Our line crews need an outdoor drop-out fuse cutout for one phase of a 10 kV overhead line, to protect pole transformers and spurs. We are an electrical ceramics works with our own metal shops, and want to build it ourselves.

1. Volume is 40,000 a year. Factory cost is to be 45 euros at most, without the fuse link.
2. Rating is 15 kV, 50 Hz and 200 A continuous. It must break 8 kA and withstand a 125 kV impulse.
3. Creepage from live metal to earth is at least 240 mm.
4. When the link melts, the fuse must open by itself and hang where it can be seen from the ground. At least 220 mm of air must then separate the upper and lower live metal.
5. It takes standard button-head links up to 200 A: button 25.4 mm, bore 17.5 mm, bare cable at the lower end. The steady pull on the link may not exceed 40 N.
6. Crews work it from below with an insulated stick whose prong is 20 mm across. Opening takes 120 N at most, and it must stand a closing push of 250 N. The fuse holder must lift out and hang in again by stick.
7. A portable loadbreak tool must hang at the top, pulling down with 120 N.
8. It mounts on a standard crossarm bracket by one M12 bolt.
9. Each line terminal takes a copper or aluminium conductor of 5 to 13 mm, or a lug with an 8.4 mm hole.
10. Mass is 7.5 kg at most, since one person lifts it into place.
11. It must last thirty years outdoors, from -40 to +40 °C, in rain and sleet.
12. Our kilns hold the fired length of a piece this size only to 3 mm either way. Assembly is by hand in simple jigs, with no fitting or filing.

The designer's answer:

**What has to happen in one second**

Normally the cutout is a closed 200 A switch on an insulator. When the link melts, it must put out an arc, let go and fall open, with only springs, gravity and the arc's own gas to help. The stick adds 120 N outward and 250 N inward at the ring, and the loadbreak tool adds 120 N downward at the top.

**One porcelain, held by its middle**

Two post insulators on a steel base would need four cemented fittings and a beam. One body with live metal at both ends and the earthed mounting in the middle needs three fittings and no beam, so the price aim settles it. Porcelain is our trade. At about 3.6 kg it fits the mass limit, so a bought polymer body is not needed.

The body is 361 mm long with a 60 mm core and two banks of five sheds, 94 mm across. Each shed gives about 42 mm of surface. Five of them, with the band and end, give about 270 mm to earth.

Forged inserts sit in cement, in oval, undercut pockets. A 10 mm end insert has 3.5 mm of cement above and below. If the body is 3 mm long or short, each end shifts 1.5 mm. Then 2 mm of cement remains above or below the insert, and about 1.3 mm at its rounded edges. The jig, not the kiln, sets the distance between the contacts.

**Letting go when the link melts**

The link's button is at the top and its cable comes out at the bottom, so the release belongs at the bottom. A trigger at the top would need a linkage along the tube.

The tube stands on a cast toggle, pinned to its lower ferrule and hung in the hinge by trunnions. The pin lies about 9 mm in front of the line from cap to trunnion, so the contact spring always tries to fold this knee. Folding through 44.5 degrees shortens the strut by about 16 mm. The cap sits 2.5 mm deep in its seat and the contact can follow it down 2.5 mm, so it comes free.

The cable could hold the knee directly. Then the contact spring alone would put 88 × 8.7 / 27.5 = 28 N on the link, and every closing shock would add to it. Instead, two fingers of a sprung flipper lock a catch on the ferrule, and the cable only holds the flipper. Its torsion spring has 2 mm wire, a 12 mm mean coil and ten turns, wound 110 degrees, and gives about 0.74 Nm. The cable acts at about 40 - 13 = 27 mm, so the link carries about 27 N.

**Staying shut, and opening by hand**

The cap's silvered dome, of 15 mm radius, sits in a dimple in the upper contact leaf. A coil spring presses it with about 88 N: 8.6 N/mm × 10.2 mm. The dome meets the dimple's rim at a slope of 33 degrees. With friction of 0.2, it takes about 87 N at the cap to cam it out, or 87 × 347 / 290 = 104 N at the ring. A separate latch would add a moving piece that ice could block. A sheet hood covers the spring and takes its thrust.

On closing, a stop on the upper ferrule meets the hook bracket about 0.8 mm beyond the seated position, so a hard push cannot drive the cap through its dimple. The bracket's two hooks guide the tube home and carry the loadbreak tool.

**Lifting the holder out, but only when it hangs**

The trunnions are 12 mm across with flats 8.8 mm apart, and the hinge slots narrow to 10.2 mm. The trunnions pass only within 11 degrees of a swing of 140 degrees, so a closed holder cannot jump out. If the holder overswings, its ferrule strikes the foot of the lower terminal.

**Copper for current, steel for strength**

A terminal of solid copper, 4 mm thick, would carry both line and current but use twice the copper. The price aim favours a 4 mm galvanised steel bracket with a 2 mm copper strip on it. The upper leaf is one strip from cap to line clamp, 68 mm² in section, or 2.9 A/mm², and 4.0 beside the bolt hole. The lower strap has 64 mm², or 3.1 A/mm², and 4.3 at its holes. Two silvered strips press on the toggle's cams below.

**The tube**

A gassing fibre liner with a 17.5 mm bore lies inside a wound glass-epoxy tube, 27 mm outside. The arc draws gas from the liner, which blows out of the open lower end.

**Processes at 40,000 a year**

- The insulator is turned green from an extruded pug, so its roots are round and its pockets are cut before firing.
- Hood, leaf, brackets and strap come from progressive dies. Half-sheared pegs square the leaf, hood and hook bracket on the upper insert, so nobody has to align them.
- Hinge, toggle and ferrules are investment-cast brass, because their forks, slots and catches would need much milling from sand castings. Only fits, threads and contact pads are machined.
- Inserts and clamp keepers are forged, and clamp seats are gravity die-cast.
- The M8 bolts, nuts, washers, spring pins and the lower strips' rivets are bought, as is the link.

**Order of assembly**

1. Set the three inserts in a jig and pour the cement.
2. Join leaf, spring and hood with the guide rivet. Bolt them to the upper insert with the terminal and hook bracket.
3. Bond and pin the ferrules to the tube, then add toggle, flipper, link and cap.
4. Rivet the strips into the hinge and hang the holder in it. Swing the holder upright, raise both until the cap seats under the leaf, and bolt hinge, strap and terminal to the lower insert.
5. Fit the line clamps.

**Check against the brief**

1. Cost: not costed. The pieces must be priced against the 45 euros before release. The single porcelain, thin copper on steel and stamped pegs serve it.
2. 200 A heating, 8 kA breaking and 125 kV impulse: to be tested. The tightest place for the impulse is at the lower bolt, whose tip is only 130 mm below the earthed rod in height, though on the opposite side of the porcelain. A flashover there calls for a longer lower half.
3. Creepage: met, about 270 mm against 240.
4. Opening by itself: to be tested. Open gap: met, about 250 mm from the lower bolt's tip to the hooks, against 220.
5. Link: button met, with 25.9 mm inside the cap's thread, and bore met at 17.5 mm. Pull: to be tested. It is about 27 N by calculation, if friction at the latch stays above about 0.3. Below that the link takes some of the knee's load.
6. Opening pull: about 104 N, to be tested, since it depends on friction. Above about 0.27 it passes 120 N, and the dimple must then be made shallower. Closing push: to be tested. Prong of 20 mm: met, with a 31 mm ring and room for about 25 mm in the lifting eye. Lifting out by stick: to be tested.
7. Loadbreak tool: to be tested, because of the weld. The bracket's weakest section reaches about 280 MPa, against a yield of 355.
8. Mounting: met, with a 14 mm hole for the M12 bolt.
9. Terminals: met. The grooves hold 4 to 14.5 mm, and the M8 bolt takes the lug. The keeper is turned half round for conductors from 7 mm up.
10. Mass: between 6 and 7 kg by estimate, against 7.5. The first cutout must be weighed.
11. Thirty years outdoors: to be tested.
12. Kiln and hand assembly: met. At the limit about 1.3 mm of cement remains at the tightest edge, and the pegs and jigs locate the parts.

Three weak spots remain. The cable draws the link's sleeve out by at most 65 mm of its 70 mm depth, so gas or weight must finish the job. If they fail to at small currents, the flipper needs a longer throw. The pull ring reduces the gap between live ends along the closed tube to about 218 mm, and must move up if the breaking test flashes over there. The terminal's foot will probably settle slightly in the first drops. Its stress must be worked out and the foot thickened to suit, and it needs a drop test.

design.py (build123d, millimetres) builds the pieces and their assembly, and ends with product, the parts list, where each made piece names the folder of its shop programs. Its other words: bodies: what moves as one, the first standing still; joins: how the copies of a body hold; joints: a tree, each at 0 in the pose drawn; after: joints that move first; holds_by: the pair that keeps a setting, or hand, or load; stops: copies that meet at the end of a range; followers: pushed along until they touch; springs: their two ends; cables: drawn only; order: each copy with the way it comes from, and how far; show: about six seconds of the product at work; stands: false if it is held, hung or bolted down; mounted: what a wall, door or bench holds; comes_out: pulls right out; flexes: a piece that bends as the hinge; in_place: wound, tied or threaded where it sits; yearly: how many are made in a year; spec: the ratings, loads, sizes and flows of such a product; turn: leaves its place by turning; tools: tool points with their payload; harnesses: wires and cables with their ends, holds and runs, cut to length. Part 1 of 2:

FILE: design.py
"""Drop-out fuse cutout, 15 kV, 200 A, 125 kV BIL: closed, armed with a 200 A link, insulator upright.

On the pole the mounting tab lies level, which leans the top toward the fuse tube.
Outlines are lists of corners, (x, z) or (x, z, radius).
"""
from math import cos, radians, sin, sqrt

from build123d import *


# Insulator, from the middle of its foot
FOOT = Pos(0, 0, 47)
HEIGHT, CORE_R, SHED_R, BAND_R = 361, 30, 47, 40
SHEDS, SHED_PITCH, LOWER_SHED_Z, UPPER_SHED_Z = 5, 18.5, 62, 218.5
LOWER_INSERT_Z, CENTRE_INSERT_Z, UPPER_INSERT_Z = 19.5, 174, 349.5  # top face, axis, top face
END_POCKET, END_MOUTH_X, END_FILL = (30, 17), -20, 42
CENTRE_POCKET, CENTRE_FLOOR_X, CENTRE_FILL = (32, 24), -8, 44
POCKET_KEY = (2, 10)  # depth and length of the undercut in each side of a pocket

# Inserts and their bolts
BOLT_X, BOLT_HOLE, NECK_HOLE, CORED_HOLE, BOLT_L = -65, 9, 9, 9.4, 35  # holes for DIN 603 M8, whose square neck is 8.58 at most
WASHER_D, WASHER_T, LOCK_WASHER_T = 24, 2, 2
PEGS, PEG_D, PEG_HOLE = [(-9.5, -7.5), (-9.5, 7.5)], 5, 5.3  # they square both contacts and the hooks on the palms
INSERT_T, PALM_T, INSERT_PARTING, FORGE_DRAFT = 10, 7.5, 4, 7
INSERT_HALF = [(-15.5, 14, 5), (20, 14, 10), (30, 11, 10), (55, 11, 6), (64, 7.5, 6), (73, 11, 4), (84, 11, 4)]  # plan
PADDLE_HALF, PADDLE_T = [(-5, 12.5, 4), (16, 12.5, 5), (27, 5, 3)], 9  # the centre insert's buried end
ROD_D, TAB_X, TAB_ANGLE, TAB_L, TAB_T = 18, 52, 28, 78, 8
TAB_ROOT_W, TAB_FLARE = 17, 6  # the tab is narrower where it leaves the rod
TAB_W, TAB_HOLE, TAB_HOLE_AT = 32, 14, 60  # M12 bolt of an IEEE C37.42 crossarm bracket
TAB = Pos(TAB_X, 0, 0) * Rot(0, TAB_ANGLE, 0)
UPPER, CENTRE, LOWER = FOOT * Pos(BOLT_X, 0, UPPER_INSERT_Z), FOOT * Pos(0, 0, CENTRE_INSERT_Z), FOOT * Pos(BOLT_X, 0, LOWER_INSERT_Z)

# Hinge, about the trunnion axis
TRUNNION_X, TRUNNION_Z = -129.5, -25
TRUNNION = FOOT * Pos(TRUNNION_X, 0, TRUNNION_Z)
SOCKET_D, TRUNNION_D, TRUNNION_SPAN = 12.4, 12, 86
TRUNNION_FLATS, THROAT_ANGLE, LIFT_OUT = 8.8, 62, 140  # the flats pass the slot's throat only while the holder hangs
HINGE_GAP, CHEEK_T, HORN_FLARE, ROOF_T, ROOF_NOTCH = 72, 6, 3, 4, (37, 34)
TANG_W, TANG_CHANNEL = 60, 33
HINGE_TOP = LOWER_INSERT_Z - PALM_T - TRUNNION_Z
HINGE_BOLT_X = BOLT_X - TRUNNION_X
HINGE_BACK, TANG_END, TANG_T = 49.5, 74, 6
ROOF_Z = HINGE_TOP - ROOF_T
CHEEK = [(-14, 29, 2), (-14, -16, 6), (-1.5, -23.5, 11), (44.5, 21, 4), (HINGE_BACK, 22.5), (HINGE_BACK, HINGE_TOP),
         (12.5, HINGE_TOP, 1), (10.2, 8.3, 5), (4.5, -2.4), (-4.5, 2.4), (-2.2, 6.7, 1), (-8, 14.5, 5), (-8, 29, 2)]

# Lower contacts, about the trunnion axis
CAM_X, STRIP_T, STRIP_R, STRIP_CORNER, BACKING_T = 13, 1.6, 5.7, 1, 0.8
STRIP_W, STRIP_Y, STRIP_END = 18, 26.5, 43  # the lower ferrule lifts out between the strips, widths
RIVET_X, RIVET_YS, RIVET_HOLE = 34.5, (-4.5, 4.5), 3.1
RIVETS = [(RIVET_X, side + y) for side in (-STRIP_Y, STRIP_Y) for y in RIVET_YS]
PAD_X, PAD_SIZE, PAD_Z = 32.5, (19, 16), ROOF_Z - 0.6  # faced and tinned seats of the strips
STRIP_PATH = [(STRIP_END, PAD_Z - STRIP_T / 2), (CAM_X + STRIP_T / 2, PAD_Z - STRIP_T / 2), (CAM_X + STRIP_T / 2, 5.5), (29.2, -7.4), (27.7, -14)]
BACKING_X, BACKING_Z = CAM_X + STRIP_T + BACKING_T / 2, PAD_Z - STRIP_T - BACKING_T / 2
BACKING_PATH = [(STRIP_END, BACKING_Z), (BACKING_X, BACKING_Z), (BACKING_X, 9)]

# Toggle and flipper, about the trunnion axis
KNEE, PIN_HOLE, PIN_D, PIN_HEAD, HEAD_R = (-12, 35.5), 6, 5.8, (9, 2), 1.5
TOGGLE_W, CAM_CHAMFER, BLADE_W, FLIPPER_ROOM = HINGE_GAP - 1, 4.5, 12, 28  # the chamfers lead it between the horns
STOP_X, HEEL_X, HEEL_Z, BRIDGE_Z = -12, 8.5, 4.5, 14
CAM = [(-6.5, -8, 7), (6, -8, 7), (CAM_X, 8, 5), (CAM_X, 10.5, 5), (CAM_X - 1.5, 17, 5), (STOP_X, 26, 5), (STOP_X, BRIDGE_Z - 1, 5)]
CABLE_SEAT, CABLE_BOSS_L, CABLE_D = Pos(29, 0, 16.5) * Rot(0, 145, 0), 11, 8
FLIPPER_T, FLIPPER_W, FLIPPER_HOLE = 1.2, 27, 6.1
WEB_Z, NOSE_R, NOSE_W = -8, 8, 22
WEB_PATH = [(6, WEB_Z - FLIPPER_T / 2), (-42, WEB_Z - FLIPPER_T / 2), (-33.5, 6)]
LATCH_X, LATCH_Z, LATCH_TOP = -16.75, 4, 9.5  # nearly level with the shaft, which thus takes the knee's load off the link
FLIPPER_SIDE = [(6, 6, 6), (-4, 6, 3), (-8, LATCH_Z, 3), (LATCH_X, LATCH_Z, 0.6), (LATCH_X, LATCH_TOP, 1), (-22, LATCH_TOP, 2), (-27, 6, 3),
                (-44, 6, 4), (-44, -6, 4), (-26, -6, 0.6)]
COIL_WIRE, COIL_R, COIL_PITCH, COIL_TURNS = 2, 6, 2.1, 10  # flipper spring
BUSH_D, BUSH_L = 9, 24  # the arbor that keeps the coil centred on the shaft
COIL_LEGS = ((18, 3.2), (12, 82.6))  # length and heading on the flipper and on the toggle

# Fuse holder, from the mouth of the tube
LEAN, ARM_L, ARM_Z, ARM_H, ARM_SPAN, ARM_GAP = 1.6, 27.5, 27, 12.5, 23, 12.6
HOLDER = TRUNNION * Pos(KNEE[0], 0, KNEE[1]) * Rot(0, LEAN, 0) * Pos(-ARM_L, 0, -ARM_Z)
TUBE_D, TUBE_L, FERRULE_D = 27, 305, 32
TUBE_BORE, LINER_BORE, GLUE_GAP, LINER_GAP = 20, 17.5, 0.1, 0.04  # bore for IEEE C37.42 links to 200 A
SOCKET_BORE, SOCKET_LEAD = TUBE_D + GLUE_GAP, 0.5
LOWER_FERRULE_Z, UPPER_FERRULE_Z, FERRULE_L = 9, 277.5, 34
CATCH_X, CATCH_Z, CATCH_STEM_W = (23.7, 27.85), (-4.5, 13.5), 14  # a plate that hangs behind the flipper's fingers
CROSS_PIN_D, CROSS_PIN_L, CROSS_BOSS_D = 3, 24, 8
LOWER_PINS, UPPER_PINS = [(-TUBE_D / 2, ARM_Z)], [(-TUBE_D / 2, 290), (TUBE_D / 2, 290)]
BUTT_X, BUTT_Z, BUTT_SIZE = 21.5, 301, (8, 6)  # meets the hook bracket before the cap can overrun its dimple
RING_AT, RING_D, RING_BORE, RING_W = (-49, 279), 40, 31, 7
NECK_D, NECK_PITCH, NECK_ROOT_D, NECK_TOP, RELIEF_D, RELIEF_W = 27, 1, 25.4, 324, 27.2, 2  # M27 x 1, ISO 261
BUTTON_D, BUTTON_T, SHEATH_D, SHEATH_L = 25.4, 2.5, 14, 140  # IEEE C37.42 button-head link over 100 A
ELEMENT_END, SLEEVE_D, CABLE_L, TAIL_R, TAIL_T = 70, 10.8, 275, 12.1, 5
FLIP_PULL, WITHDRAWAL = 30, 65  # cable that the flipper draws, and with it the folding knee
CAP_Z, CAP_GRIP, CAP_H, CAP_TIP_D, CAP_TIP_Z, CAP_FLATS, CROWN_R = 313, 16, 27, 19, 18.5, 17, 15
CAP_D = 30
CAP_DEPTH = NECK_TOP + BUTTON_T - CAP_Z
CROWN = (HOLDER * Pos(0, 0, CAP_Z + CAP_H - CROWN_R)).position  # centre of the domed tip

# Upper contact, from the bolt's axis on top of the upper insert
DIMPLE_D, DIMPLE_H, DIMPLE_HOLE = 8.5, 4, 4.1
SEAT_X, SEAT_Z = CROWN.X - BOLT_X, CROWN.Z - UPPER.position.Z + sqrt(CROWN_R**2 - (DIMPLE_D / 2 + DIMPLE_H)**2)  # underside of the leaf
LEAF_T, LEAF_W, LEAF_R, LEAF_ROOT = 2, 34, 8, -21
HOOD_T, HOOD_W, HOOD_FRONT, HOOD_BACK = 1.5, 40, -119, 20.5
HOOD_TOP, HOOD_PEG_D = LEAF_T + HOOD_T, PEG_D - 0.2
HOOD_SIDE = [(HOOD_BACK, -19.5, 13), (-107, -19.5, 1), (-107, -16, 1), (HOOD_FRONT, -16, 8)]
GUIDE_D, GUIDE_HOLE, GUIDE_TAIL, GUIDE_LIFT, GUIDE_HEAD = 6, 7, 4, 2.5, (10, 2)  # the lift with a link under the cap
GUIDE_STAKE = 0.8  # height of the staked head, which stays clear of the cap
GUIDE_L = HOOD_TOP + GUIDE_LIFT - (SEAT_Z + DIMPLE_H + LEAF_T)
SPRING_D, SPRING_WIRE, SPRING_L, SPRING_FREE = 24, 2.5, -SEAT_Z, 38  # wire and free length
BAR_T, BAR_R, TERMINAL_W, HOOK_BRACKET_R, HOOK_BRACKET_W = 4, 4, 32, 8, 30
HOOK_X, HOOK_Z, HOOK_D, HOOK_R, HOOK_CHAMFER = -72, -65, 8, 11, 0.8
HOOK_BRACKET_PATH = [(11.5, -PALM_T - BAR_T / 2), (-22, -PALM_T - BAR_T / 2), (HOOK_X, -40.5), (HOOK_X, HOOK_Z - HOOK_D / 2)]
HOOK_HALF = [(0, 28, 0), (-30, 21, 0), (-66, 33, 0), (-62, 32, 22)]
HOOK_PATH = [(x, -y, z) for x, y, z in reversed(HOOK_HALF)] + HOOK_HALF

# Terminals, from the bolt's axis on the face that they are bolted to. The steel brackets bear the lines; the leaf's tail and the strap carry the current
STRAP_T = LEAF_T
UPPER_TERMINAL, LOWER_TERMINAL = UPPER * Pos(0, 0, HOOD_TOP), LOWER * Pos(0, 0, -PALM_T - TANG_T - STRAP_T)
UPPER_CLAMP, LOWER_CLAMP, TERMINAL_TOP = (28, 49.5), (17, -30), 64.5
TAIL_X, STRAP_X = UPPER_CLAMP[0] + (BAR_T + LEAF_T) / 2, LOWER_CLAMP[0] + (BAR_T + STRAP_T) / 2
UPPER_TERMINAL_PATH = [(-35, BAR_T / 2), (UPPER_CLAMP[0], BAR_T / 2), (UPPER_CLAMP[0], TERMINAL_TOP)]
LOWER_TERMINAL_PATH = [(-11, -BAR_T / 2), (LOWER_CLAMP[0], -BAR_T / 2), (LOWER_CLAMP[0], -49), (-3, -49)]  # its foot is the falling holder's buffer
BUFFER_W, SHOULDER_X = 50, 3  # the lower terminal is wider behind the hinge's gussets
SHOULDER = [(SHOULDER_X, TERMINAL_W / 2, BAR_T / 2), (SHOULDER_X, BUFFER_W / 2, BAR_T)]
STRAP_PATH = [(-11, STRAP_T / 2), (STRAP_X, STRAP_T / 2), (STRAP_X, -44)]
LEAF_PATH = [(TAIL_X, HOOD_TOP + TERMINAL_TOP), (TAIL_X, LEAF_T / 2), (LEAF_ROOT, LEAF_T / 2), (-72, SEAT_Z + LEAF_T / 2), (-115, SEAT_Z + LEAF_T / 2), (-130, -13)]
CLAMP_L, CLAMP_SIDES, CLAMP_SEAT_T, KEEPER_T, DIE_DRAFT = 24, (18, 16.5), 5, 7, 2  # long and short side of the bolt
GROOVE_Y, GROOVE_R, GROOVE_DEPTH = 11.5, 7.5, 2.5  # conductors of 4 to 14.5 mm
KEEPER_HEEL, KEEPER_HOLE, KEEPER_DRAFT = (12, 4), 10, 5  # square on a 10 mm conductor; the hole lets it rock 13 degrees
KEEPER_GROOVE_Y, HEEL_Y, HEEL_ROOM = 10, 14, 4  # the keeper's heel bears over the steel terminal, and slides as it rocks

# Travel, degrees
SWING, FOLD, FLIP, LEAF_BEND = (-0.14, 191.5), 44.5, 79.3, (-1.8, 1.5)

ON_FLOOR = (Align.CENTER, Align.CENTER, Align.MIN)
HANGING = (Align.CENTER, Align.CENTER, Align.MAX)


def outline(corners):
    """A face through corners, rounded where they have a radius."""
    with BuildSketch() as face:
        with BuildLine():
            FilletPolyline(*[c[:2] for c in corners], radius=[c[2] if len(c) == 3 else 0 for c in corners], close=True)
        make_face()
    return face.sketch


def both_sides(half):
    """The corners of a plan that is symmetric about the x axis."""
    return [(x, -y, *radius) for x, y, *radius in half] + half[::-1]


def band(path, thickness, radius):
    """The edge view of a strip that is bent along its middle line."""
    with BuildSketch() as face:
        with BuildLine():
            FilletPolyline(*path, radius=radius + thickness / 2)
        trace(line_width=thickness)
    return face.sketch


def bent_strip(path, thickness, radius, width, corner):
    """A bent strip whose four corners are rounded."""
    with BuildPart() as strip:
        with BuildSketch(Plane.XZ):
            add(band(path, thickness, radius))
        extrude(amount=width / 2, both=True)
        corners = [(x, y, z) for x, z in (path[0], path[-1]) for y in (-width / 2, width / 2)]
        fillet([strip.edges().sort_by_distance(c)[0] for c in corners], corner)
    return strip.part


def sheds(first):
    """The corners of one bank of sheds."""
    shed = [(CORE_R, -4.5, 2.5), (SHED_R, -3, 2.5), (SHED_R, 2.5, 4), (CORE_R, 9.5, 3)]
    return [(r, first + n * SHED_PITCH + z, radius) for n in range(SHEDS) for r, z, radius in shed]


def pocket(size, start, length):
    """What the cement fills, along x: oval against turning, and undercut against pulling out."""
    (width, height), (key, key_length) = size, POCKET_KEY
    with BuildPart() as room:
        for across, along in ((width, length), (width + 2 * key, key_length)):
            with BuildSketch(Plane.YZ.offset(start + length / 2)):
                SlotOverall(across, height)
            extrude(amount=along / 2, both=True)
    return room.part


def pegs(z, height, diameter=PEG_D):
    """The pair of locating pegs, from z upward, or downward if the height is negative."""
    with BuildPart() as pair:
        with BuildSketch(Plane.XY.offset(z)), Locations(*PEGS):
            Circle(diameter / 2)
        extrude(amount=height)
    return pair.part


def make_insulator():
    foot = [(0, 0), (34, 0, 4), (35.5, 33, 6), (33.5, 39, 2), (39, 41, 2), (39, 45.5, 3), (CORE_R, 53, 4)]
    middle = [(CORE_R, 149, 1.5), (BAND_R, 151, 7), (BAND_R, 206, 5), (CORE_R, 210, 2)]
    head = [(38.5, 308, 2), (38.5, 312, 3), (31.5, 322, 4), (37.5, 326, 3), (37.5, 358, 13), (15, HEIGHT, 40), (0, HEIGHT)]
    with BuildPart() as insulator:
        with BuildSketch(Plane.XZ):
            add(outline(foot + sheds(LOWER_SHED_Z) + middle + sheds(UPPER_SHED_Z) + [(CORE_R, 306.5, 2)] + head))
        revolve(axis=Axis.Z)
        with BuildSketch(Plane.XZ):  # the head is pared back at the upper insert
            add(outline([(-38, 327), (-31, 353, 16), (-14, HEIGHT + 1), (-45, HEIGHT + 1), (-45, 327)]))
        extrude(amount=SHED_R, both=True, mode=Mode.SUBTRACT)
        for top, outward in ((LOWER_INSERT_Z, -1), (UPPER_INSERT_Z, 1)):
            z = top - INSERT_T / 2
            add(Pos(0, 0, z) * pocket(END_POCKET, END_MOUTH_X, END_FILL), mode=Mode.SUBTRACT)
            with BuildSketch(Plane.YZ.offset(END_MOUTH_X)), Locations((0, z + outward * INSERT_T)):  # an open notch leads in to where the wall is full
                RectangleRounded(END_POCKET[0] + 1, END_POCKET[1] + 2 * INSERT_T + 1, 8)
            extrude(amount=-SHED_R, mode=Mode.SUBTRACT)
        add(Pos(0, 0, CENTRE_INSERT_Z) * pocket(CENTRE_POCKET, CENTRE_FLOOR_X, CENTRE_FILL), mode=Mode.SUBTRACT)
        with BuildSketch(Plane.YZ.offset(CENTRE_FLOOR_X + CENTRE_FILL)), Locations((0, CENTRE_INSERT_Z)):
            SlotOverall(*CENTRE_POCKET)
        extrude(amount=SHED_R, mode=Mode.SUBTRACT)
    return insulator.part


def forged_flat(plan, above, below):
    """A flat forging about its parting at z = 0, drafted and rounded."""
    with BuildPart() as flat:
        for way, depth in ((1, above), (-1, below)):
            parting = Plane((0, 0, 0), (1, 0, 0), (0, 0, way))
            with BuildPart() as half:
                with BuildSketch(parting):
                    add(outline(both_sides(plan)))
                extrude(amount=depth)
                draft(half.faces() - half.faces().filter_by(Plane.XY), parting, FORGE_DRAFT)
        levels = flat.edges().group_by(Axis.Z)
        fillet(levels[0] + levels[-1], 1.5)
    return flat.part


def make_end_insert(drilled=True):
    """A flat forging with a palm for the bolt and the pegs, and a waist that keys into the cement."""
    with BuildPart() as insert:
        add(Pos(0, 0, -INSERT_PARTING) * forged_flat(INSERT_HALF, INSERT_PARTING, INSERT_T - INSERT_PARTING))
        with BuildSketch(Plane.XZ):
            add(outline([(-20, -PALM_T), (-20, -INSERT_T - 1), (19, -INSERT_T - 1), (13, -PALM_T, 4)]))
        extrude(amount=TAB_W, both=True, mode=Mode.SUBTRACT)
        if drilled:
            Hole(BOLT_HOLE / 2)
            with Locations(*PEGS):
                Hole(PEG_HOLE / 2)
    return insert.part


def make_centre_insert(drilled=True):
    """A rod, flattened to a paddle that can neither turn in the cement nor leave it, and drawn out into the mounting tab."""
    r = ROD_D / 2
    with BuildPart() as insert:
        with BuildSketch():
            add(outline([(-5, 0), (TAB_X + 5, 0), (TAB_X + 3, r, 4), (24, r, 8), (3, 0)]))
        revolve(axis=Axis.X)
        add(forged_flat(PADDLE_HALF, PADDLE_T / 2, PADDLE_T / 2))
        for along, width in ((0, TAB_ROOT_W), (TAB_FLARE, TAB_W), (TAB_L, TAB_W)):
            with BuildSketch(Plane(TAB * Plane.YZ.offset(along).location)):
                SlotOverall(width, TAB_T)
        loft(ruled=True)
        if drilled:
            with Locations(TAB * Pos(TAB_HOLE_AT, 0, 0)):
                Hole(TAB_HOLE / 2)
    return insert.part


def make_end_cement():
    with BuildPart() as cement:
        add(Pos(-BOLT_X, 0, -INSERT_T / 2) * pocket(END_POCKET, END_MOUTH_X, END_FILL))
        add(make_end_insert(), mode=Mode.SUBTRACT)
    return cement.part


def make_centre_cement():
    with BuildPart() as cement:
        add(pocket(CENTRE_POCKET, CENTRE_FLOOR_X, CENTRE_FILL))
        add(make_centre_insert(), mode=Mode.SUBTRACT)
    return cement.part


def make_hood():
    y, z = (HOOD_W - HOOD_T) / 2, HOOD_TOP - HOOD_T / 2
    with BuildPart() as hood:
        with BuildSketch(Plane.YZ):
            add(band([(-y, -HOOD_W), (-y, z), (y, z), (y, -HOOD_W)], HOOD_T, HOOD_T))
        extrude(amount=HOOD_BACK - HOOD_FRONT, both=True)
        with BuildSketch(Plane.XZ):
            add(outline([(HOOD_BACK, HOOD_TOP), *HOOD_SIDE, (HOOD_FRONT, HOOD_TOP)]))
        extrude(amount=HOOD_W, both=True, mode=Mode.INTERSECT)
        with BuildSketch():
            Rectangle(NECK_HOLE, NECK_HOLE)
            with Locations((SEAT_X, 0)):
                Circle(GUIDE_HOLE / 2)
        extrude(amount=HOOD_TOP, mode=Mode.SUBTRACT)
        for face, mode in ((LEAF_T, Mode.ADD), (HOOD_TOP, Mode.SUBTRACT)):  # half-sheared into the pits of the leaf
            add(pegs(face, -HOOD_T / 2, HOOD_PEG_D), mode=mode)
    return hood.part


def make_contact_leaf():
    """One strip from the line clamp to the cap, which runs up the ramp at its tip and settles in the dimple."""
    with BuildPart() as leaf:
        add(bent_strip(LEAF_PATH, LEAF_T, LEAF_R, LEAF_W, LEAF_W / 4))
        for z, mode in ((SEAT_Z + LEAF_T, Mode.ADD), (SEAT_Z, Mode.SUBTRACT)):
            with Locations((SEAT_X, 0, z)):
                Cone(DIMPLE_D / 2 + DIMPLE_H, DIMPLE_D / 2, DIMPLE_H, align=ON_FLOOR, mode=mode)
        with Locations((SEAT_X, 0, SEAT_Z)):
            Hole(DIMPLE_HOLE / 2)
        with Locations((0, 0, 0), (TAIL_X, 0, HOOD_TOP + UPPER_CLAMP[1])):
            Box(NECK_HOLE, NECK_HOLE, NECK_HOLE, mode=Mode.SUBTRACT)
        for face, mode in ((0, Mode.ADD), (LEAF_T, Mode.SUBTRACT)):  # half-sheared
            add(pegs(face, -LEAF_T / 2), mode=mode)
    return leaf.part


def make_contact_spring():
    with BuildPart() as spring:
        Cylinder(SPRING_D / 2, SPRING_L, align=ON_FLOOR)
        Hole(SPRING_D / 2 - SPRING_WIRE)
    return spring.part


def make_guide_rivet():
    """Its shoulder stands on the dimple; its head stops the leaf on the hood when the cap is gone."""
    with BuildPart() as rivet:
        Cylinder(GUIDE_D / 2, GUIDE_L, align=ON_FLOOR)
        Cylinder(GUIDE_TAIL / 2, LEAF_T, align=HANGING)
        with Locations((0, 0, GUIDE_L)):
            Cylinder(GUIDE_HEAD[0] / 2, GUIDE_HEAD[1], align=ON_FLOOR)
        fillet(rivet.edges().sort_by(Axis.Z)[-1], HEAD_R)
        with Locations((0, 0, -LEAF_T)):
            Cylinder(GUIDE_D / 2, GUIDE_STAKE, align=HANGING)
    return rivet.part


def make_hook_bracket():
    with BuildPart() as bracket:
        add(bent_strip(HOOK_BRACKET_PATH, BAR_T, HOOK_BRACKET_R, HOOK_BRACKET_W, BAR_T))
        Hole(BOLT_HOLE / 2)
        for face, mode in ((-PALM_T, Mode.ADD), (-PALM_T - BAR_T, Mode.SUBTRACT)):  # half-sheared
            add(pegs(face, BAR_T / 2), mode=mode)
    return bracket.part


def make_hook():
    """Both loadbreak hooks, bent from one rod; they also guide the tube home."""
    with BuildPart() as hook:
        with BuildLine():
            path = FilletPolyline(*HOOK_PATH, radius=HOOK_R)
        with BuildSketch(Plane(path @ 0, z_dir=path % 0)):
            Circle(HOOK_D / 2)
        sweep()
        chamfer(hook.faces().filter_by(GeomType.PLANE).edges(), HOOK_CHAMFER)
    return hook.part


def terminal(path, clamp, thickness=BAR_T, radius=BAR_R, width=TERMINAL_W):
    with BuildPart() as bracket:
        add(bent_strip(path, thickness, radius, width, BAR_T))
        with Locations((0, 0, path[0][1]), (path[1][0], 0, clamp[1])):
            Box(NECK_HOLE, NECK_HOLE, NECK_HOLE, mode=Mode.SUBTRACT)
    return bracket.part


def make_upper_terminal():
    return terminal(UPPER_TERMINAL_PATH, UPPER_CLAMP)


def make_lower_terminal():
    """A wide bracket that springs under the falling holder, with a tongue between the hinge's gussets."""
    with BuildPart() as bracket:
        add(terminal(LOWER_TERMINAL_PATH, LOWER_CLAMP, width=BUFFER_W))
        with BuildSketch():
            Rectangle(2 * STRAP_X, BUFFER_W)
            add(outline(both_sides([(LOWER_TERMINAL_PATH[0][0], TERMINAL_W / 2, BAR_T), *SHOULDER, (STRAP_X, BUFFER_W / 2)])), mode=Mode.SUBTRACT)
        extrude(amount=-BAR_T, mode=Mode.SUBTRACT)
    return bracket.part


def make_lower_strap():
    return terminal(STRAP_PATH, LOWER_CLAMP, STRAP_T, BAR_R + BAR_T)


def clamp_groove(y):
    with BuildPart() as groove:
        with BuildSketch(Plane.YZ), Locations((-y, GROOVE_DEPTH - GROOVE_R)):
            Circle(GROOVE_R)
        extrude(amount=CLAMP_L, both=True)
    return groove.part


def clamp_jaw(thickness, bevel, taper, groove_y):
    """One jaw of a line clamp, face down, with its groove on the long side."""
    long, short = CLAMP_SIDES
    with BuildPart() as jaw:
        with BuildSketch(), Locations((0, (short - long) / 2)):
            RectangleRounded(CLAMP_L, short + long, 5)
        extrude(amount=thickness, taper=taper)
        chamfer(jaw.edges().group_by(Axis.Z)[-1], bevel)
        add(clamp_groove(groove_y), mode=Mode.SUBTRACT)
    return jaw.part


def make_clamp_seat():
    with BuildPart() as seat:
        add(clamp_jaw(CLAMP_SEAT_T, 0.6, DIE_DRAFT, GROOVE_Y))
        with BuildSketch():
            RectangleRounded(CORED_HOLE, CORED_HOLE, 1)
        extrude(amount=CLAMP_SEAT_T, taper=DIE_DRAFT, mode=Mode.SUBTRACT)
        with BuildSketch(), Locations((0, HEEL_ROOM - HEEL_Y)):  # notch for the keeper's heel
            RectangleRounded(KEEPER_HEEL[0] + 1, CLAMP_L, 1.5, align=(Align.CENTER, Align.MAX))
        extrude(amount=CLAMP_SEAT_T, taper=-DIE_DRAFT, mode=Mode.SUBTRACT)
    return seat.part


def make_clamp_keeper(drilled=True):
    """As packed, its heel stands in the seat's notch: so it takes a lug, or a conductor under 7 mm, and a second between bolt and heel.
    For a thicker one it is turned half round, groove over groove, and its heel stands on the seat's short side."""
    with BuildPart() as keeper:
        add(clamp_jaw(KEEPER_T, 2.5, KEEPER_DRAFT, KEEPER_GROOVE_Y))
        with BuildSketch(Plane((0, HEEL_Y, 0), (1, 0, 0), (0, 0, -1))):
            RectangleRounded(*KEEPER_HEEL, 1.8)
        extrude(amount=CLAMP_SEAT_T, taper=KEEPER_DRAFT)
        fillet(keeper.edges().group_by(Axis.Z)[0], 1)
        if drilled:
            Hole(KEEPER_HOLE / 2)
    return keeper.part


def hinge_mouth():
    """The flare of the horns' front edges."""
    with BuildPart() as mouth:
        with BuildSketch(Plane.XY.offset(ROOF_Z)), Locations((CHEEK[0][0], 0)):
            Trapezoid(HINGE_GAP + 4 * HORN_FLARE, 2 * HORN_FLARE, 45, rotation=-90)
        extrude(amount=-80)
    return mouth.part


def make_hinge(machined=True):
    """Two slotted cheeks under a roof, and a tang for the bolt."""
    side = HINGE_GAP / 2 + CHEEK_T
    with BuildPart() as hinge:
        with BuildSketch(Plane.XZ):
            add(outline(CHEEK))
            Circle(SOCKET_D / 2, mode=Mode.SUBTRACT)
        extrude(amount=side)
        with BuildSketch(Plane.XZ.offset(side)):  # stiffening rib
            SlotCenterPoint((23, 9.5), (44, 29), 3.6)
        extrude(amount=2.5, taper=15)
        rib = hinge.edges(Select.LAST).group_by(Axis.Y)
        fillet(rib[0] + rib[-1], 0.7)
        mirror(about=Plane.XZ)
        with BuildPart(mode=Mode.SUBTRACT) as room:
            with Locations((HINGE_BACK - ROOF_T, 0, ROOF_Z)):
                Box(80, HINGE_GAP, 80, align=(Align.MAX, Align.CENTER, Align.MAX))
            fillet(room.edges(), 0.8)
        add(hinge_mouth(), mode=Mode.SUBTRACT)
        with BuildSketch(Plane.XY.offset(ROOF_Z)), Locations((PAD_X, -STRIP_Y), (PAD_X, STRIP_Y)):
            RectangleRounded(*PAD_SIZE, 3)
        extrude(amount=PAD_Z - ROOF_Z - (0 if machined else 0.5))
        with BuildSketch(Plane.XY.offset(ROOF_Z)):  # the lifting eye and the flipper swing through the roof
            RectangleRounded(2 * ROOF_NOTCH[0], ROOF_NOTCH[1], 3)
        extrude(amount=ROOF_T, mode=Mode.SUBTRACT)
        with BuildPart():
            with BuildSketch(Plane.XY.offset(HINGE_TOP)):
                add(outline(both_sides([(HINGE_BACK, TANG_W / 2), (TANG_END, TERMINAL_W / 2 + 2, 4)])))
            extrude(amount=CHEEK[4][1] - HINGE_TOP)
            with BuildSketch(Plane.XZ):  # gussets either side of the terminal keep it square
                Polygon((HINGE_BACK, 0), (TANG_END, 0), (TANG_END, HINGE_TOP - TANG_T), (TANG_END - 4, HINGE_TOP - TANG_T), CHEEK[4], align=None)
            extrude(amount=side, both=True, mode=Mode.SUBTRACT)
            with Locations((HINGE_BOLT_X, 0, HINGE_TOP - TANG_T)):
                Box(40, TANG_CHANNEL, 20, align=HANGING, mode=Mode.SUBTRACT)
        with BuildSketch(), Locations((HINGE_BOLT_X, 0)):
            RectangleRounded(CORED_HOLE, CORED_HOLE, 1)
        extrude(amount=HINGE_TOP, mode=Mode.SUBTRACT)
        add(Pos(HINGE_BOLT_X, 0, 0) * pegs(HINGE_TOP, 3))
        if machined:
            with Locations(*RIVETS):
                Hole(RIVET_HOLE / 2)
    return hinge.part


def riveted_strip(path, thickness, radius):
    with BuildPart() as strip:
        add(bent_strip(path, thickness, radius, STRIP_W, STRIP_CORNER))
        with Locations(*[(RIVET_X, y, PAD_Z) for y in RIVET_YS]):
            Hole(RIVET_HOLE / 2)
    return strip.part


def make_contact_strip():
    return riveted_strip(STRIP_PATH, STRIP_T, STRIP_R)


def make_backing_spring():
    return riveted_strip(BACKING_PATH, BACKING_T, STRIP_R - BACKING_T)


def make_toggle(drilled=True):
    """A blade with the knee, the lifting eye and the cable boss, between two contact cams with trunnions."""
    x, z = KNEE
    blade = [(STOP_X, BRIDGE_Z), (HEEL_X, HEEL_Z), (HEEL_X + 2.5, HEEL_Z), (36.5, 23, 2), (24.5, 45, 12), (14, 49, 14), (x - 1.5, z + 7.5), (x - 6, z + 1, 5), (x - 6, z - 4, 5), (STOP_X, 25)]
    eye = [(-5, 23.5, 3), (13, 18, 3), (29.3, 29.3, 2), (22, 42.2, 8.5), (13.7, 45.4, 10.5), (-5, 41.2, 3)]
    with BuildPart() as toggle:
        with BuildSketch(Plane.XZ):
            add(outline(CAM))
        extrude(amount=TOGGLE_W / 2, both=True)
        chamfer(toggle.faces().filter_by(Plane.XZ).edges(), CAM_CHAMFER)
        with BuildSketch(Plane.XZ):
            add(outline(blade))
            add(outline(eye), mode=Mode.SUBTRACT)
        extrude(amount=BLADE_W / 2, both=True)
        with BuildSketch(Plane.XZ):
            Circle(TRUNNION_D / 2)
            Rectangle(2 * TRUNNION_D, TRUNNION_FLATS, rotation=THROAT_ANGLE - LIFT_OUT, mode=Mode.INTERSECT)
        extrude(amount=TRUNNION_SPAN / 2, both=True)
        with BuildPart(mode=Mode.SUBTRACT) as room:  # for the flipper; the heel stops it and seats its spring
            with BuildSketch(Plane.XZ):
                add(outline([(-20, -20), (20, -20), (20, HEEL_Z), (HEEL_X, HEEL_Z), (HEEL_X, BRIDGE_Z, 1.5), (-20, BRIDGE_Z)]))
            extrude(amount=FLIPPER_ROOM / 2, both=True)
            fillet(room.faces().filter_by(Plane.XZ).edges(), 0.5)
        with Locations(CABLE_SEAT):
            Cylinder(8, CABLE_BOSS_L, align=HANGING)
            Cylinder(WASHER_D / 2, 4, align=HANGING)
        if drilled:
            with Locations(CABLE_SEAT):
                Hole(4, CABLE_BOSS_L + 5)  # M8
            with BuildSketch(Plane.XZ), Locations((0, 0), KNEE):
                Circle(PIN_HOLE / 2)
            extrude(amount=TRUNNION_SPAN, both=True, mode=Mode.SUBTRACT)
    return toggle.part


def make_flipper():
    """A channel: its sides reach past the nose to keep the cable on it, and their two fingers lock the ferrule's catch."""
    y, z = (FLIPPER_W - FLIPPER_T) / 2, WEB_Z - FLIPPER_T / 2
    with BuildPart() as flipper:
        with BuildSketch(Plane.YZ):
            add(band([(-y, 30), (-y, z), (y, z), (y, 30)], FLIPPER_T, FLIPPER_T))
        extrude(amount=50, both=True)
        with BuildSketch(Plane.XZ):
            add(outline([(FLIPPER_SIDE[0][0], 2 * z), *FLIPPER_SIDE, (FLIPPER_SIDE[-1][0], 2 * z)]))
        extrude(amount=FLIPPER_W, both=True, mode=Mode.INTERSECT)
        with BuildSketch(Plane.XZ):
            add(band(WEB_PATH, FLIPPER_T, NOSE_R))
        extrude(amount=NOSE_W / 2, both=True)
        Cylinder(FLIPPER_HOLE / 2, FLIPPER_W, rotation=(90, 0, 0), mode=Mode.SUBTRACT)
    return flipper.part


def flipper_spring_path():
    """Leg, coil and leg, wound about z."""
    (first, heading_in), (second, heading_out) = COIL_LEGS
    height = COIL_PITCH * (COIL_TURNS + (heading_out - heading_in) / 360)
    coil = Edge.make_helix(COIL_PITCH, height, COIL_R, (0, 0, -height / 2)).rotate(Axis.Z, heading_in - 90)
    tips = coil @ 0 - Vector(first, 0).rotate(Axis.Z, heading_in), coil @ 1 + Vector(second, 0).rotate(Axis.Z, heading_out)
    return [Edge.make_line(tips[0], coil @ 0), coil, Edge.make_line(coil @ 1, tips[1])]


def make_flipper_spring():
    first, coil, second = flipper_spring_path()
    with BuildPart() as spring:
        Cylinder(COIL_R + COIL_PITCH / 2, 2 * (coil @ 1).Z + COIL_PITCH)  # the close-wound coils
        Hole(COIL_R - COIL_PITCH / 2)
        for leg in (first, second):
            with BuildSketch(Plane(leg @ 0, z_dir=leg % 0)):
                Circle(COIL_WIRE / 2)
            extrude(amount=leg.length)
    return spring.part


def make_spring_bush():
    with BuildPart() as bush:
        Cylinder(BUSH_D / 2, BUSH_L)
        Hole(PIN_HOLE / 2)
    return bush.part


def staked_pin(grip):
    with BuildPart() as pin:
        Cylinder(PIN_D / 2, grip / 2, align=ON_FLOOR)
        with Locations((0, 0, grip / 2)):
            Cylinder(PIN_HEAD[0] / 2, PIN_HEAD[1], align=ON_FLOOR)
        fillet(pin.edges().sort_by(Axis.Z)[-1], HEAD_R)
        mirror(about=Plane.XY)
    return pin.part


def make_toggle_pin():
    return staked_pin(ARM_SPAN)


def make_flipper_shaft():
    return staked_pin(TRUNNION_SPAN)


def make_fuse_tube(drilled=True):
    with BuildPart() as tube:
        Cylinder(TUBE_D / 2, TUBE_L, align=ON_FLOOR)
        Hole(TUBE_BORE / 2)
        if drilled:
            add(across(LOWER_PINS + UPPER_PINS, CROSS_PIN_D), mode=Mode.SUBTRACT)
    return tube.part


def make_liner():
    with BuildPart() as liner:
        Cylinder((TUBE_BORE - LINER_GAP) / 2, TUBE_L, align=ON_FLOOR)
        Hole(LINER_BORE / 2)
    return liner.part


def across(places, diameter):
    """Cylinders along y, as long as a cross pin."""
    with BuildPart() as rods:
        with BuildSketch(Plane.XZ), Locations(*places):
            Circle(diameter / 2)
        extrude(amount=CROSS_PIN_L / 2, both=True)
    return rods.part


def make_lower_ferrule(machined=True):
    """A sleeve with two arms for the toggle pin, and the catch under them."""
    (front, back), (low, high), mouth = CATCH_X, CATCH_Z, LOWER_FERRULE_Z + FERRULE_L
    with BuildPart() as ferrule:
        with BuildSketch(Plane.XZ):
            SlotCenterPoint((ARM_L / 2, ARM_Z), (ARM_L, ARM_Z), ARM_H)
        extrude(amount=ARM_SPAN / 2, both=True)
        with BuildSketch(Plane.XY.offset(ARM_Z)), Locations((ARM_L + 3.5, 0)):  # the root of the fork stops the toggle's fold
            RectangleRounded(20, ARM_GAP, 0.5)
        extrude(amount=ARM_H, both=True, mode=Mode.SUBTRACT)
        with BuildSketch(Plane.XZ):
            add(outline([(0, LOWER_FERRULE_Z), (front - 5, LOWER_FERRULE_Z, 2), (front, LOWER_FERRULE_Z - 5), (front, high), (0, high)]))
        extrude(amount=CATCH_STEM_W / 2, both=True)
        with BuildSketch(Plane.XZ):
            add(outline([(front, low, 1), (back, low, 1), (back, high, 1), (front, high)]))
        extrude(amount=FLIPPER_ROOM / 2, both=True)
        with Locations((0, 0, LOWER_FERRULE_Z)):
            Cylinder(FERRULE_D / 2, FERRULE_L, align=ON_FLOOR)
        add(across(LOWER_PINS, CROSS_BOSS_D))
        if machined:
            with Locations((0, 0, mouth)):
                CounterSinkHole(SOCKET_BORE / 2, SOCKET_BORE / 2 + SOCKET_LEAD, FERRULE_L, 90)
            add([across(LOWER_PINS, CROSS_PIN_D), across([(ARM_L, ARM_Z)], PIN_HOLE)], mode=Mode.SUBTRACT)
    return ferrule.part


def make_upper_ferrule(machined=True):
    """A socket with the pull ring on a ribbed web, a stop behind, and a threaded neck that seats the link's button."""
    x, z = RING_AT
    top = UPPER_FERRULE_Z + FERRULE_L
    rib = [(x + 14, z + 11), (-13, top - 3)]
    with BuildPart() as ferrule:
        with BuildSketch(Plane.XZ), Locations(RING_AT):
            Circle(RING_D / 2)
            Circle(RING_BORE / 2, mode=Mode.SUBTRACT)
        extrude(amount=RING_W / 2, both=True)
        fillet(ferrule.edges().filter_by(GeomType.CIRCLE), 1.8)
        with BuildSketch(Plane.XZ):
            Polygon((x + 14, UPPER_FERRULE_Z + 1), (-13, UPPER_FERRULE_Z + 1), *rib[::-1], align=None)
            with Locations(RING_AT):
                Circle((RING_D + RING_BORE) / 4, mode=Mode.SUBTRACT)
        extrude(amount=1.5, both=True)
        with BuildSketch(Plane.XZ):
            SlotArc(Edge.make_line(*rib), 3)
        extrude(amount=RING_W / 2 - 0.5, both=True)
        with BuildSketch(Plane.XZ):
            add(outline([(0, UPPER_FERRULE_Z), (FERRULE_D / 2, UPPER_FERRULE_Z), (FERRULE_D / 2, top, 2), (0, top)]))
        revolve(axis=Axis.Z)
        with BuildSketch(Plane.YZ), Locations((0, BUTT_Z)):
            RectangleRounded(*BUTT_SIZE, 1.5)
        extrude(amount=BUTT_X)
        add(across(UPPER_PINS, CROSS_BOSS_D))
        if machined:
            with Locations((0, 0, NECK_TOP)):
                Cylinder(NECK_ROOT_D / 2, NECK_TOP - top, align=HANGING)
                Cylinder(NECK_D / 2, NECK_TOP - top - RELIEF_W, align=HANGING)
            chamfer(ferrule.edges().sort_by(Axis.Z)[-1], 1)
            with Locations(Plane((0, 0, UPPER_FERRULE_Z), z_dir=(0, 0, -1))):
                CounterSinkHole(SOCKET_BORE / 2, SOCKET_BORE / 2 + SOCKET_LEAD, TUBE_L - UPPER_FERRULE_Z, 90)
                Hole(LINER_BORE / 2)
            add(across(UPPER_PINS, CROSS_PIN_D), mode=Mode.SUBTRACT)
    return ferrule.part


def cap_profile():
    """The cap's outside, (r, z) from its mouth to the rim of its crown."""
    r, tip = CAP_D / 2, CAP_TIP_D / 2
    return [(r - 0.5, 0), (r, 0.5), (r, CAP_GRIP - 0.5), (tip, CAP_TIP_Z), (tip, CAP_H - CROWN_R + sqrt(CROWN_R**2 - tip**2))]


def make_cap():
    """Clamps the link's button on the neck; its grip is straight-knurled, and its domed tip, with flats for a spanner, is the moving contact."""
    with BuildPart() as cap:
        with BuildSketch(Plane.XZ):
            with BuildLine():
                Polyline((0, CAP_H), (0, 0), *cap_profile())
                RadiusArc((0, CAP_H), cap_profile()[-1], CROWN_R)
            make_face()
        revolve(axis=Axis.Z)
        with BuildSketch(Plane.XY.offset(CAP_TIP_Z)):
            Circle(CAP_D / 2)
            RegularPolygon(CAP_FLATS / 2, 6, major_radius=False, mode=Mode.SUBTRACT)
        extrude(amount=CAP_H, mode=Mode.SUBTRACT)
        with Locations((0, 0, CAP_DEPTH)):
            Cylinder(NECK_D / 2, CAP_DEPTH, align=HANGING, mode=Mode.SUBTRACT)
            Cylinder(RELIEF_D / 2, RELIEF_W, align=HANGING, mode=Mode.SUBTRACT)
    return cap.part


def make_fuse_link():
    """Button, element and sheath of the bought link."""
    with BuildPart() as link:
        Cylinder(BUTTON_D / 2, BUTTON_T, align=ON_FLOOR)
        Cylinder(SHEATH_D / 2, SHEATH_L, align=HANGING)
        with Locations((0, 0, -ELEMENT_END)):
            Cylinder(SLEEVE_D / 2 + 0.1, SHEATH_L, align=HANGING, mode=Mode.SUBTRACT)
    return link.part


def make_link_sleeve():
    """The link's lower end, crimped on its cable; it is drawn out of the sheath when the element melts."""
    with BuildPart() as sleeve:
        Cylinder(SLEEVE_D / 2, SHEATH_L - ELEMENT_END, align=HANGING)
    return sleeve.part


def make_link_tail():
    """The end of the link's cable, turned once round the bolt and squeezed by the washer."""
    with BuildPart() as tail:
        with BuildSketch(Plane.XZ), Locations((TAIL_R, 0)):
            RectangleRounded(CABLE_D, TAIL_T, 1, align=(Align.MAX, Align.MIN))
        revolve(axis=Axis.Z)
    return tail.part


def make_cross_pin():
    """ISO 8752 3 x 24."""
    with BuildPart() as pin:
        Cylinder(CROSS_PIN_D / 2, CROSS_PIN_L)
        Hole(CROSS_PIN_D / 2 - 0.6)
        Box(CROSS_PIN_D, 0.3, CROSS_PIN_L, align=(Align.MIN, Align.CENTER, Align.CENTER), mode=Mode.SUBTRACT)
    return pin.part


def make_strip_rivet():
    """Solid rivet 3, as set."""
    grip = HINGE_TOP - PAD_Z + STRIP_T + BACKING_T
    with BuildPart() as rivet:
        with Locations((0, 0, -1)):
            Sphere(2.8)
        split(bisect_by=Plane.XY)
        Cylinder(1.5, grip / 2, align=HANGING)
        mirror(about=Plane.XY.offset(-grip / 2))
    return rivet.part


def make_carriage_bolt():
    """DIN 603 M8 x 35."""
    with BuildPart() as bolt:
        with Locations((0, 0, -8.9)):
            Sphere(13.4)
        split(bisect_by=Plane.XY)
        Box(8, 8, 5, align=HANGING)
        Cylinder(3.6, BOLT_L, align=HANGING)
        with Locations((0, 0, -BOLT_L)):
            Cylinder(4, 22, align=ON_FLOOR)
        chamfer(bolt.edges().sort_by(Axis.Z)[0], 0.75)
    return bolt.part


def hexagon(height):
    """The chamfered hexagon of an M8 nut or bolt head."""
    with BuildPart() as body:
        with BuildSketch(Plane.XZ):
            Polygon((0, 0), (6.4, 0), (7.6, 0.8), (7.6, height - 0.8), (6.4, height), (0, height), align=None)
        revolve(axis=Axis.Z)
        with BuildSketch():
            RegularPolygon(6.5, 6, major_radius=False, rotation=30)
        extrude(amount=height, mode=Mode.INTERSECT)
    return body.part


def make_nut():
    """ISO 4032 M8."""
    with BuildPart() as nut:
        add(hexagon(6.8))
        Hole(4)
    return nut.part


def make_cable_bolt():
    """ISO 4017 M8 x 20."""
    with BuildPart() as bolt:
        add(hexagon(5.3))
        Cylinder(4, 20, align=HANGING)
        chamfer(bolt.edges().sort_by(Axis.Z)[0], 0.6)
    return bolt.part


def make_washer():
    """ISO 7093 M8."""
    with BuildPart() as washer:
        Cylinder(WASHER_D / 2, WASHER_T, align=ON_FLOOR)
        Hole(4.2)
    return washer.part


def make_lock_washer():
    """DIN 127 B M8."""
    with BuildPart() as washer:
        Cylinder(7.4, LOCK_WASHER_T, align=ON_FLOOR)
        Hole(4.2)
        with Locations(Location((7.4, 0, LOCK_WASHER_T / 2), (30, 0, 0))):
            Box(7.4, 0.5, 8, mode=Mode.SUBTRACT)
    return washer.part

CABLE_CLAMP = TRUNNION * CABLE_SEAT
ALONG_Y, OVER = Rot(90, 0, 0), Rot(180, 0, 0)
# Where the jaws of each line clamp meet, z toward the nut
CLAMPS = [base * Pos(x + BAR_T / 2 + STRAP_T + CLAMP_SEAT_T, 0, z) * Rot(0, 90, 0) for base, (x, z) in ((UPPER_TERMINAL, UPPER_CLAMP), (LOWER_TERMINAL, LOWER_CLAMP))]
BOLT_HEADS = [UPPER_TERMINAL * Pos(0, 0, BAR_T), LOWER_TERMINAL * Pos(0, 0, -BAR_T) * OVER, *[c * Pos(0, 0, -CLAMP_SEAT_T - STRAP_T - BAR_T) * OVER for c in CLAMPS]]
NUT_SEATS = [UPPER * Pos(0, 0, -PALM_T - BAR_T) * OVER, LOWER, *[c * Pos(0, 0, KEEPER_T) for c in CLAMPS]]

if __name__ == "__main__":
    end_insert, end_cement, clamp_seat, clamp_keeper = make_end_insert(), make_end_cement(), make_clamp_seat(), make_clamp_keeper()
    contact_strip, backing_spring, strip_rivet, cross_pin = make_contact_strip(), make_backing_spring(), make_strip_rivet(), make_cross_pin()
    carriage_bolt, nut, lock_washer = make_carriage_bolt(), make_nut(), make_lock_washer()
    strips = [TRUNNION * Pos(0, y, 0) for y in (-STRIP_Y, STRIP_Y)]
    assembly = Compound(children=[
        FOOT * make_insulator(),  # Insulator-1
        CENTRE * make_centre_insert(),  # Centre insert-1
        CENTRE * make_centre_cement(),  # Centre cement-1
        *[place * end_insert for place in (UPPER, LOWER)],  # End insert
        *[place * end_cement for place in (UPPER, LOWER)],  # End cement
        UPPER * make_hood(),  # Hood-1
        UPPER * make_contact_leaf(),  # Contact leaf-1
        UPPER * Pos(SEAT_X, 0, SEAT_Z + LEAF_T) * make_contact_spring(),  # Contact spring-1
        UPPER * Pos(SEAT_X, 0, SEAT_Z + LEAF_T + DIMPLE_H) * make_guide_rivet(),  # Guide rivet-1
        UPPER * make_hook_bracket(),  # Hook bracket-1
        UPPER * Pos(HOOK_X + (BAR_T + HOOK_D) / 2, 0, HOOK_Z) * make_hook(),  # Hook-1
        UPPER_TERMINAL * make_upper_terminal(),  # Upper terminal-1
        LOWER_TERMINAL * make_lower_terminal(),  # Lower terminal-1
        LOWER_TERMINAL * make_lower_strap(),  # Lower strap-1
        *[place * OVER * clamp_seat for place in CLAMPS],  # Clamp seat
        *[place * clamp_keeper for place in CLAMPS],  # Clamp keeper
        *[place * carriage_bolt for place in BOLT_HEADS],  # Carriage bolt
        *[place * lock_washer for place in NUT_SEATS],  # Lock washer
        *[place * Pos(0, 0, LOCK_WASHER_T) * nut for place in NUT_SEATS],  # Nut
        TRUNNION * make_hinge(),  # Hinge-1
        *[place * contact_strip for place in strips],  # Contact strip
        *[place * backing_spring for place in strips],  # Backing spring
        *[TRUNNION * Pos(x, y, HINGE_TOP) * strip_rivet for x, y in RIVETS],  # Strip rivet
        TRUNNION * make_toggle(),  # Toggle-1
        TRUNNION * make_flipper(),  # Flipper-1
        TRUNNION * ALONG_Y * make_flipper_spring(),  # Flipper spring-1
        TRUNNION * ALONG_Y * make_spring_bush(),  # Spring bush-1
        TRUNNION * ALONG_Y * make_flipper_shaft(),  # Flipper shaft-1
        CABLE_CLAMP * make_link_tail(),  # Link tail-1
        CABLE_CLAMP * Pos(0, 0, TAIL_T) * make_washer(),  # Washer-1
        CABLE_CLAMP * Pos(0, 0, TAIL_T + WASHER_T) * lock_washer,  # Lock washer-5
        CABLE_CLAMP * Pos(0, 0, TAIL_T + WASHER_T + LOCK_WASHER_T) * make_cable_bolt(),  # Cable bolt-1
        HOLDER * Pos(ARM_L, 0, ARM_Z) * ALONG_Y * make_toggle_pin(),  # Toggle pin-1
        HOLDER * make_fuse_tube(),  # Fuse tube-1
        HOLDER * make_liner(),  # Liner-1
        HOLDER * make_lower_ferrule(),  # Lower ferrule-1
        HOLDER * make_upper_ferrule(),  # Upper ferrule-1
        *[HOLDER * Pos(x, 0, z) * ALONG_Y * cross_pin for x, z in LOWER_PINS + UPPER_PINS],  # Cross pin
        HOLDER * Pos(0, 0, NECK_TOP) * make_fuse_link(),  # Fuse link-1
        HOLDER * Pos(0, 0, NECK_TOP - ELEMENT_END) * make_link_sleeve(),  # Link sleeve-1
        HOLDER * Pos(0, 0, CAP_Z) * make_cap(),  # Cap-1
    ])


def at(place, x=0, y=0, z=0):
    """A point of a placed piece, in the product's frame."""
    return [round(v, 2) for v in (place * Pos(x, y, z)).position]


def put(way, *copies, travel=50):
    return {"put": list(copies), "from": way, "travel": travel}


UP, DOWN, FRONT, BACK, NEAR = [0, 0, 1], [0, 0, -1], [-1, 0, 0], [1, 0, 0], [0, -1, 0]
TUBE_UP = [sin(radians(LEAN)), 0, cos(radians(LEAN))]
TUBE_DOWN = [-v for v in TUBE_UP]
CABLE_BOLT_OUT = list(Plane(CABLE_SEAT).z_dir)
MADE = {  # material, finish
    "Insulator": ("porcelain", "#d8dbe0 glaze"),
    "Centre insert": ("structural steel S355", "zinc steel"),
    "End insert": ("mild steel S235", "zinc steel"),
    "Centre cement": ("cement", "cement"),
    "End cement": ("cement", "cement"),
    "Hood": ("galvanised steel DX51D", "zinc steel"),
    "Contact leaf": ("copper CuCr1Zr", "silver"),  # age-hardened strip, like the contact strips
    "Contact spring": ("stainless steel 304", "stainless steel"),
    "Guide rivet": ("stainless steel 304", "stainless steel"),
    "Hook bracket": ("structural steel S355", "zinc steel"),
    "Hook": ("structural steel S355", "zinc steel"),
    "Upper terminal": ("structural steel S355", "zinc steel"),  # both in the cold-forming grade S355MC
    "Lower terminal": ("structural steel S355", "zinc steel"),
    "Lower strap": ("copper ETP", "tin"),
    "Clamp seat": ("brass CC754S", "tin"),
    "Clamp keeper": ("alloy steel 42CrMo4", "zinc steel"),  # it only presses; the seat carries the current
    "Hinge": ("brass CC754S", "brass"),  # its seats for the strips and the strap are tinned
    "Contact strip": ("copper CuCr1Zr", "silver"),
    "Backing spring": ("stainless spring steel 301", "stainless steel"),
    "Toggle": ("brass CC754S", "brass"),  # its cam faces are silvered
    "Flipper": ("stainless steel 304", "stainless steel"),
    "Flipper spring": ("stainless spring steel 301", "stainless steel"),
    "Spring bush": ("stainless steel 304", "stainless steel"),
    "Flipper shaft": ("stainless steel 304", "stainless steel"),
    "Toggle pin": ("stainless steel 304", "stainless steel"),
    "Fuse tube": ("insulation winding", "#93aabe paint"),  # glass filament in epoxy
    "Liner": ("insulation winding", "#8a4a3a plastic"),  # gassing polyester fibre in epoxy
    "Lower ferrule": ("brass CC754S", "brass"),
    "Upper ferrule": ("brass CC754S", "brass"),
    "Cap": ("brass C360", "silver"),
}
pieces = {name: {"folder": name.lower().replace(" ", "_"), "material": material, "finish": finish} for name, (material, finish) in MADE.items()}
for name in ("Guide rivet", "Flipper shaft", "Toggle pin"):
    pieces[name]["set"] = True
pieces["Backing spring"]["flexible"] = True
pieces["Upper ferrule"]["threads"] = [{"male": True, "d": NECK_D, "pitch": NECK_PITCH, "from": [0, 0, NECK_TOP], "to": [0, 0, UPPER_FERRULE_Z + FERRULE_L + RELIEF_W]}]
pieces["Cap"]["threads"] = [{"male": False, "d": NECK_D, "pitch": NECK_PITCH, "from": [0, 0, 0], "to": [0, 0, CAP_DEPTH - RELIEF_W]}]
first_leg, _, second_leg = flipper_spring_path()
cable_z = WEB_Z - FLIPPER_T - CABLE_D / 2

product = {
    "name": "Drop-out fuse cutout, 15 kV 200 A",
    "yearly": 40000,
    "pieces": {
        **pieces,
        "Carriage bolt": {"bought": "carriage bolt M8 x 35, DIN 603, class 8.8, galvanised", "material": "zinc steel", "finish": "zinc steel", "grams": 18,
                          "threads": [{"male": True, "d": 8, "pitch": 1.25, "from": [0, 0, -BOLT_L], "to": [0, 0, 22 - BOLT_L]}]},
        "Nut": {"bought": "ISO4032 M8"},
        "Washer": {"bought": "large washer ISO7093 M8, 24 x 2, stainless", "material": "stainless steel", "finish": "stainless steel", "grams": 6.2},
        "Lock washer": {"bought": "spring lock washer M8, DIN 127 B", "material": "zinc steel", "finish": "zinc steel", "grams": 1.6},
        "Cable bolt": {"bought": "ISO4017 M8x20", "material": "brass", "finish": "brass"},
        "Strip rivet": {"bought": "RIVET 3x7", "material": "copper", "finish": "tin"},
        "Cross pin": {"bought": "slotted spring pin 3 x 24, ISO 8752, stainless", "material": "stainless steel", "finish": "stainless steel", "grams": 0.8},
        # One bought link in three pieces, with the harness for its cable
        **{name: {"bought": "expulsion fuse link 15 kV 200 A type K, button head, with its cable", "material": "copper", "finish": "tin", "grams": grams}
           for name, grams in (("Fuse link", 40), ("Link sleeve", 20), ("Link tail", 15))},
    },
    "bodies": {
        "frame": ["Insulator-1"],
        "toggle": ["Toggle-1", "Flipper shaft-1", "Flipper spring-1", "Spring bush-1", "Link tail-1", "Washer-1", "Lock washer-5", "Cable bolt-1"],
        "contact": ["Contact leaf-1", "Guide rivet-1"],
        "flipper": ["Flipper-1"],
        "link end": ["Link sleeve-1"],
        "holder": ["Fuse tube-1", "Liner-1", "Lower ferrule-1", "Upper ferrule-1", "Toggle pin-1", "Cross pin-1", "Cross pin-2", "Cross pin-3", "Fuse link-1", "Cap-1"],
    },
    "joins": [
        # The cement keys into the pockets' undercuts and round the inserts' shaped ends
        ["Centre cement-1", "Insulator-1", "glue"], ["Centre insert-1", "Centre cement-1", "glue"],
        *[[f"End cement-{n}", other, "glue"] for n in (1, 2) for other in ("Insulator-1", f"End insert-{n}")],
        ["Hook-1", "Hook bracket-1", "weld"],  # MIG, in the flare between rod and bracket
        ["Guide rivet-1", "Contact leaf-1", "stake"], ["Flipper shaft-1", "Toggle-1", "stake"], ["Toggle pin-1", "Lower ferrule-1", "stake"],
        *[[copy, "Fuse tube-1", "glue"] for copy in ("Liner-1", "Lower ferrule-1", "Upper ferrule-1")],
        ["Cross pin-1", "Lower ferrule-1", "press"], ["Cross pin-2", "Upper ferrule-1", "press"], ["Cross pin-3", "Upper ferrule-1", "press"],
    ],
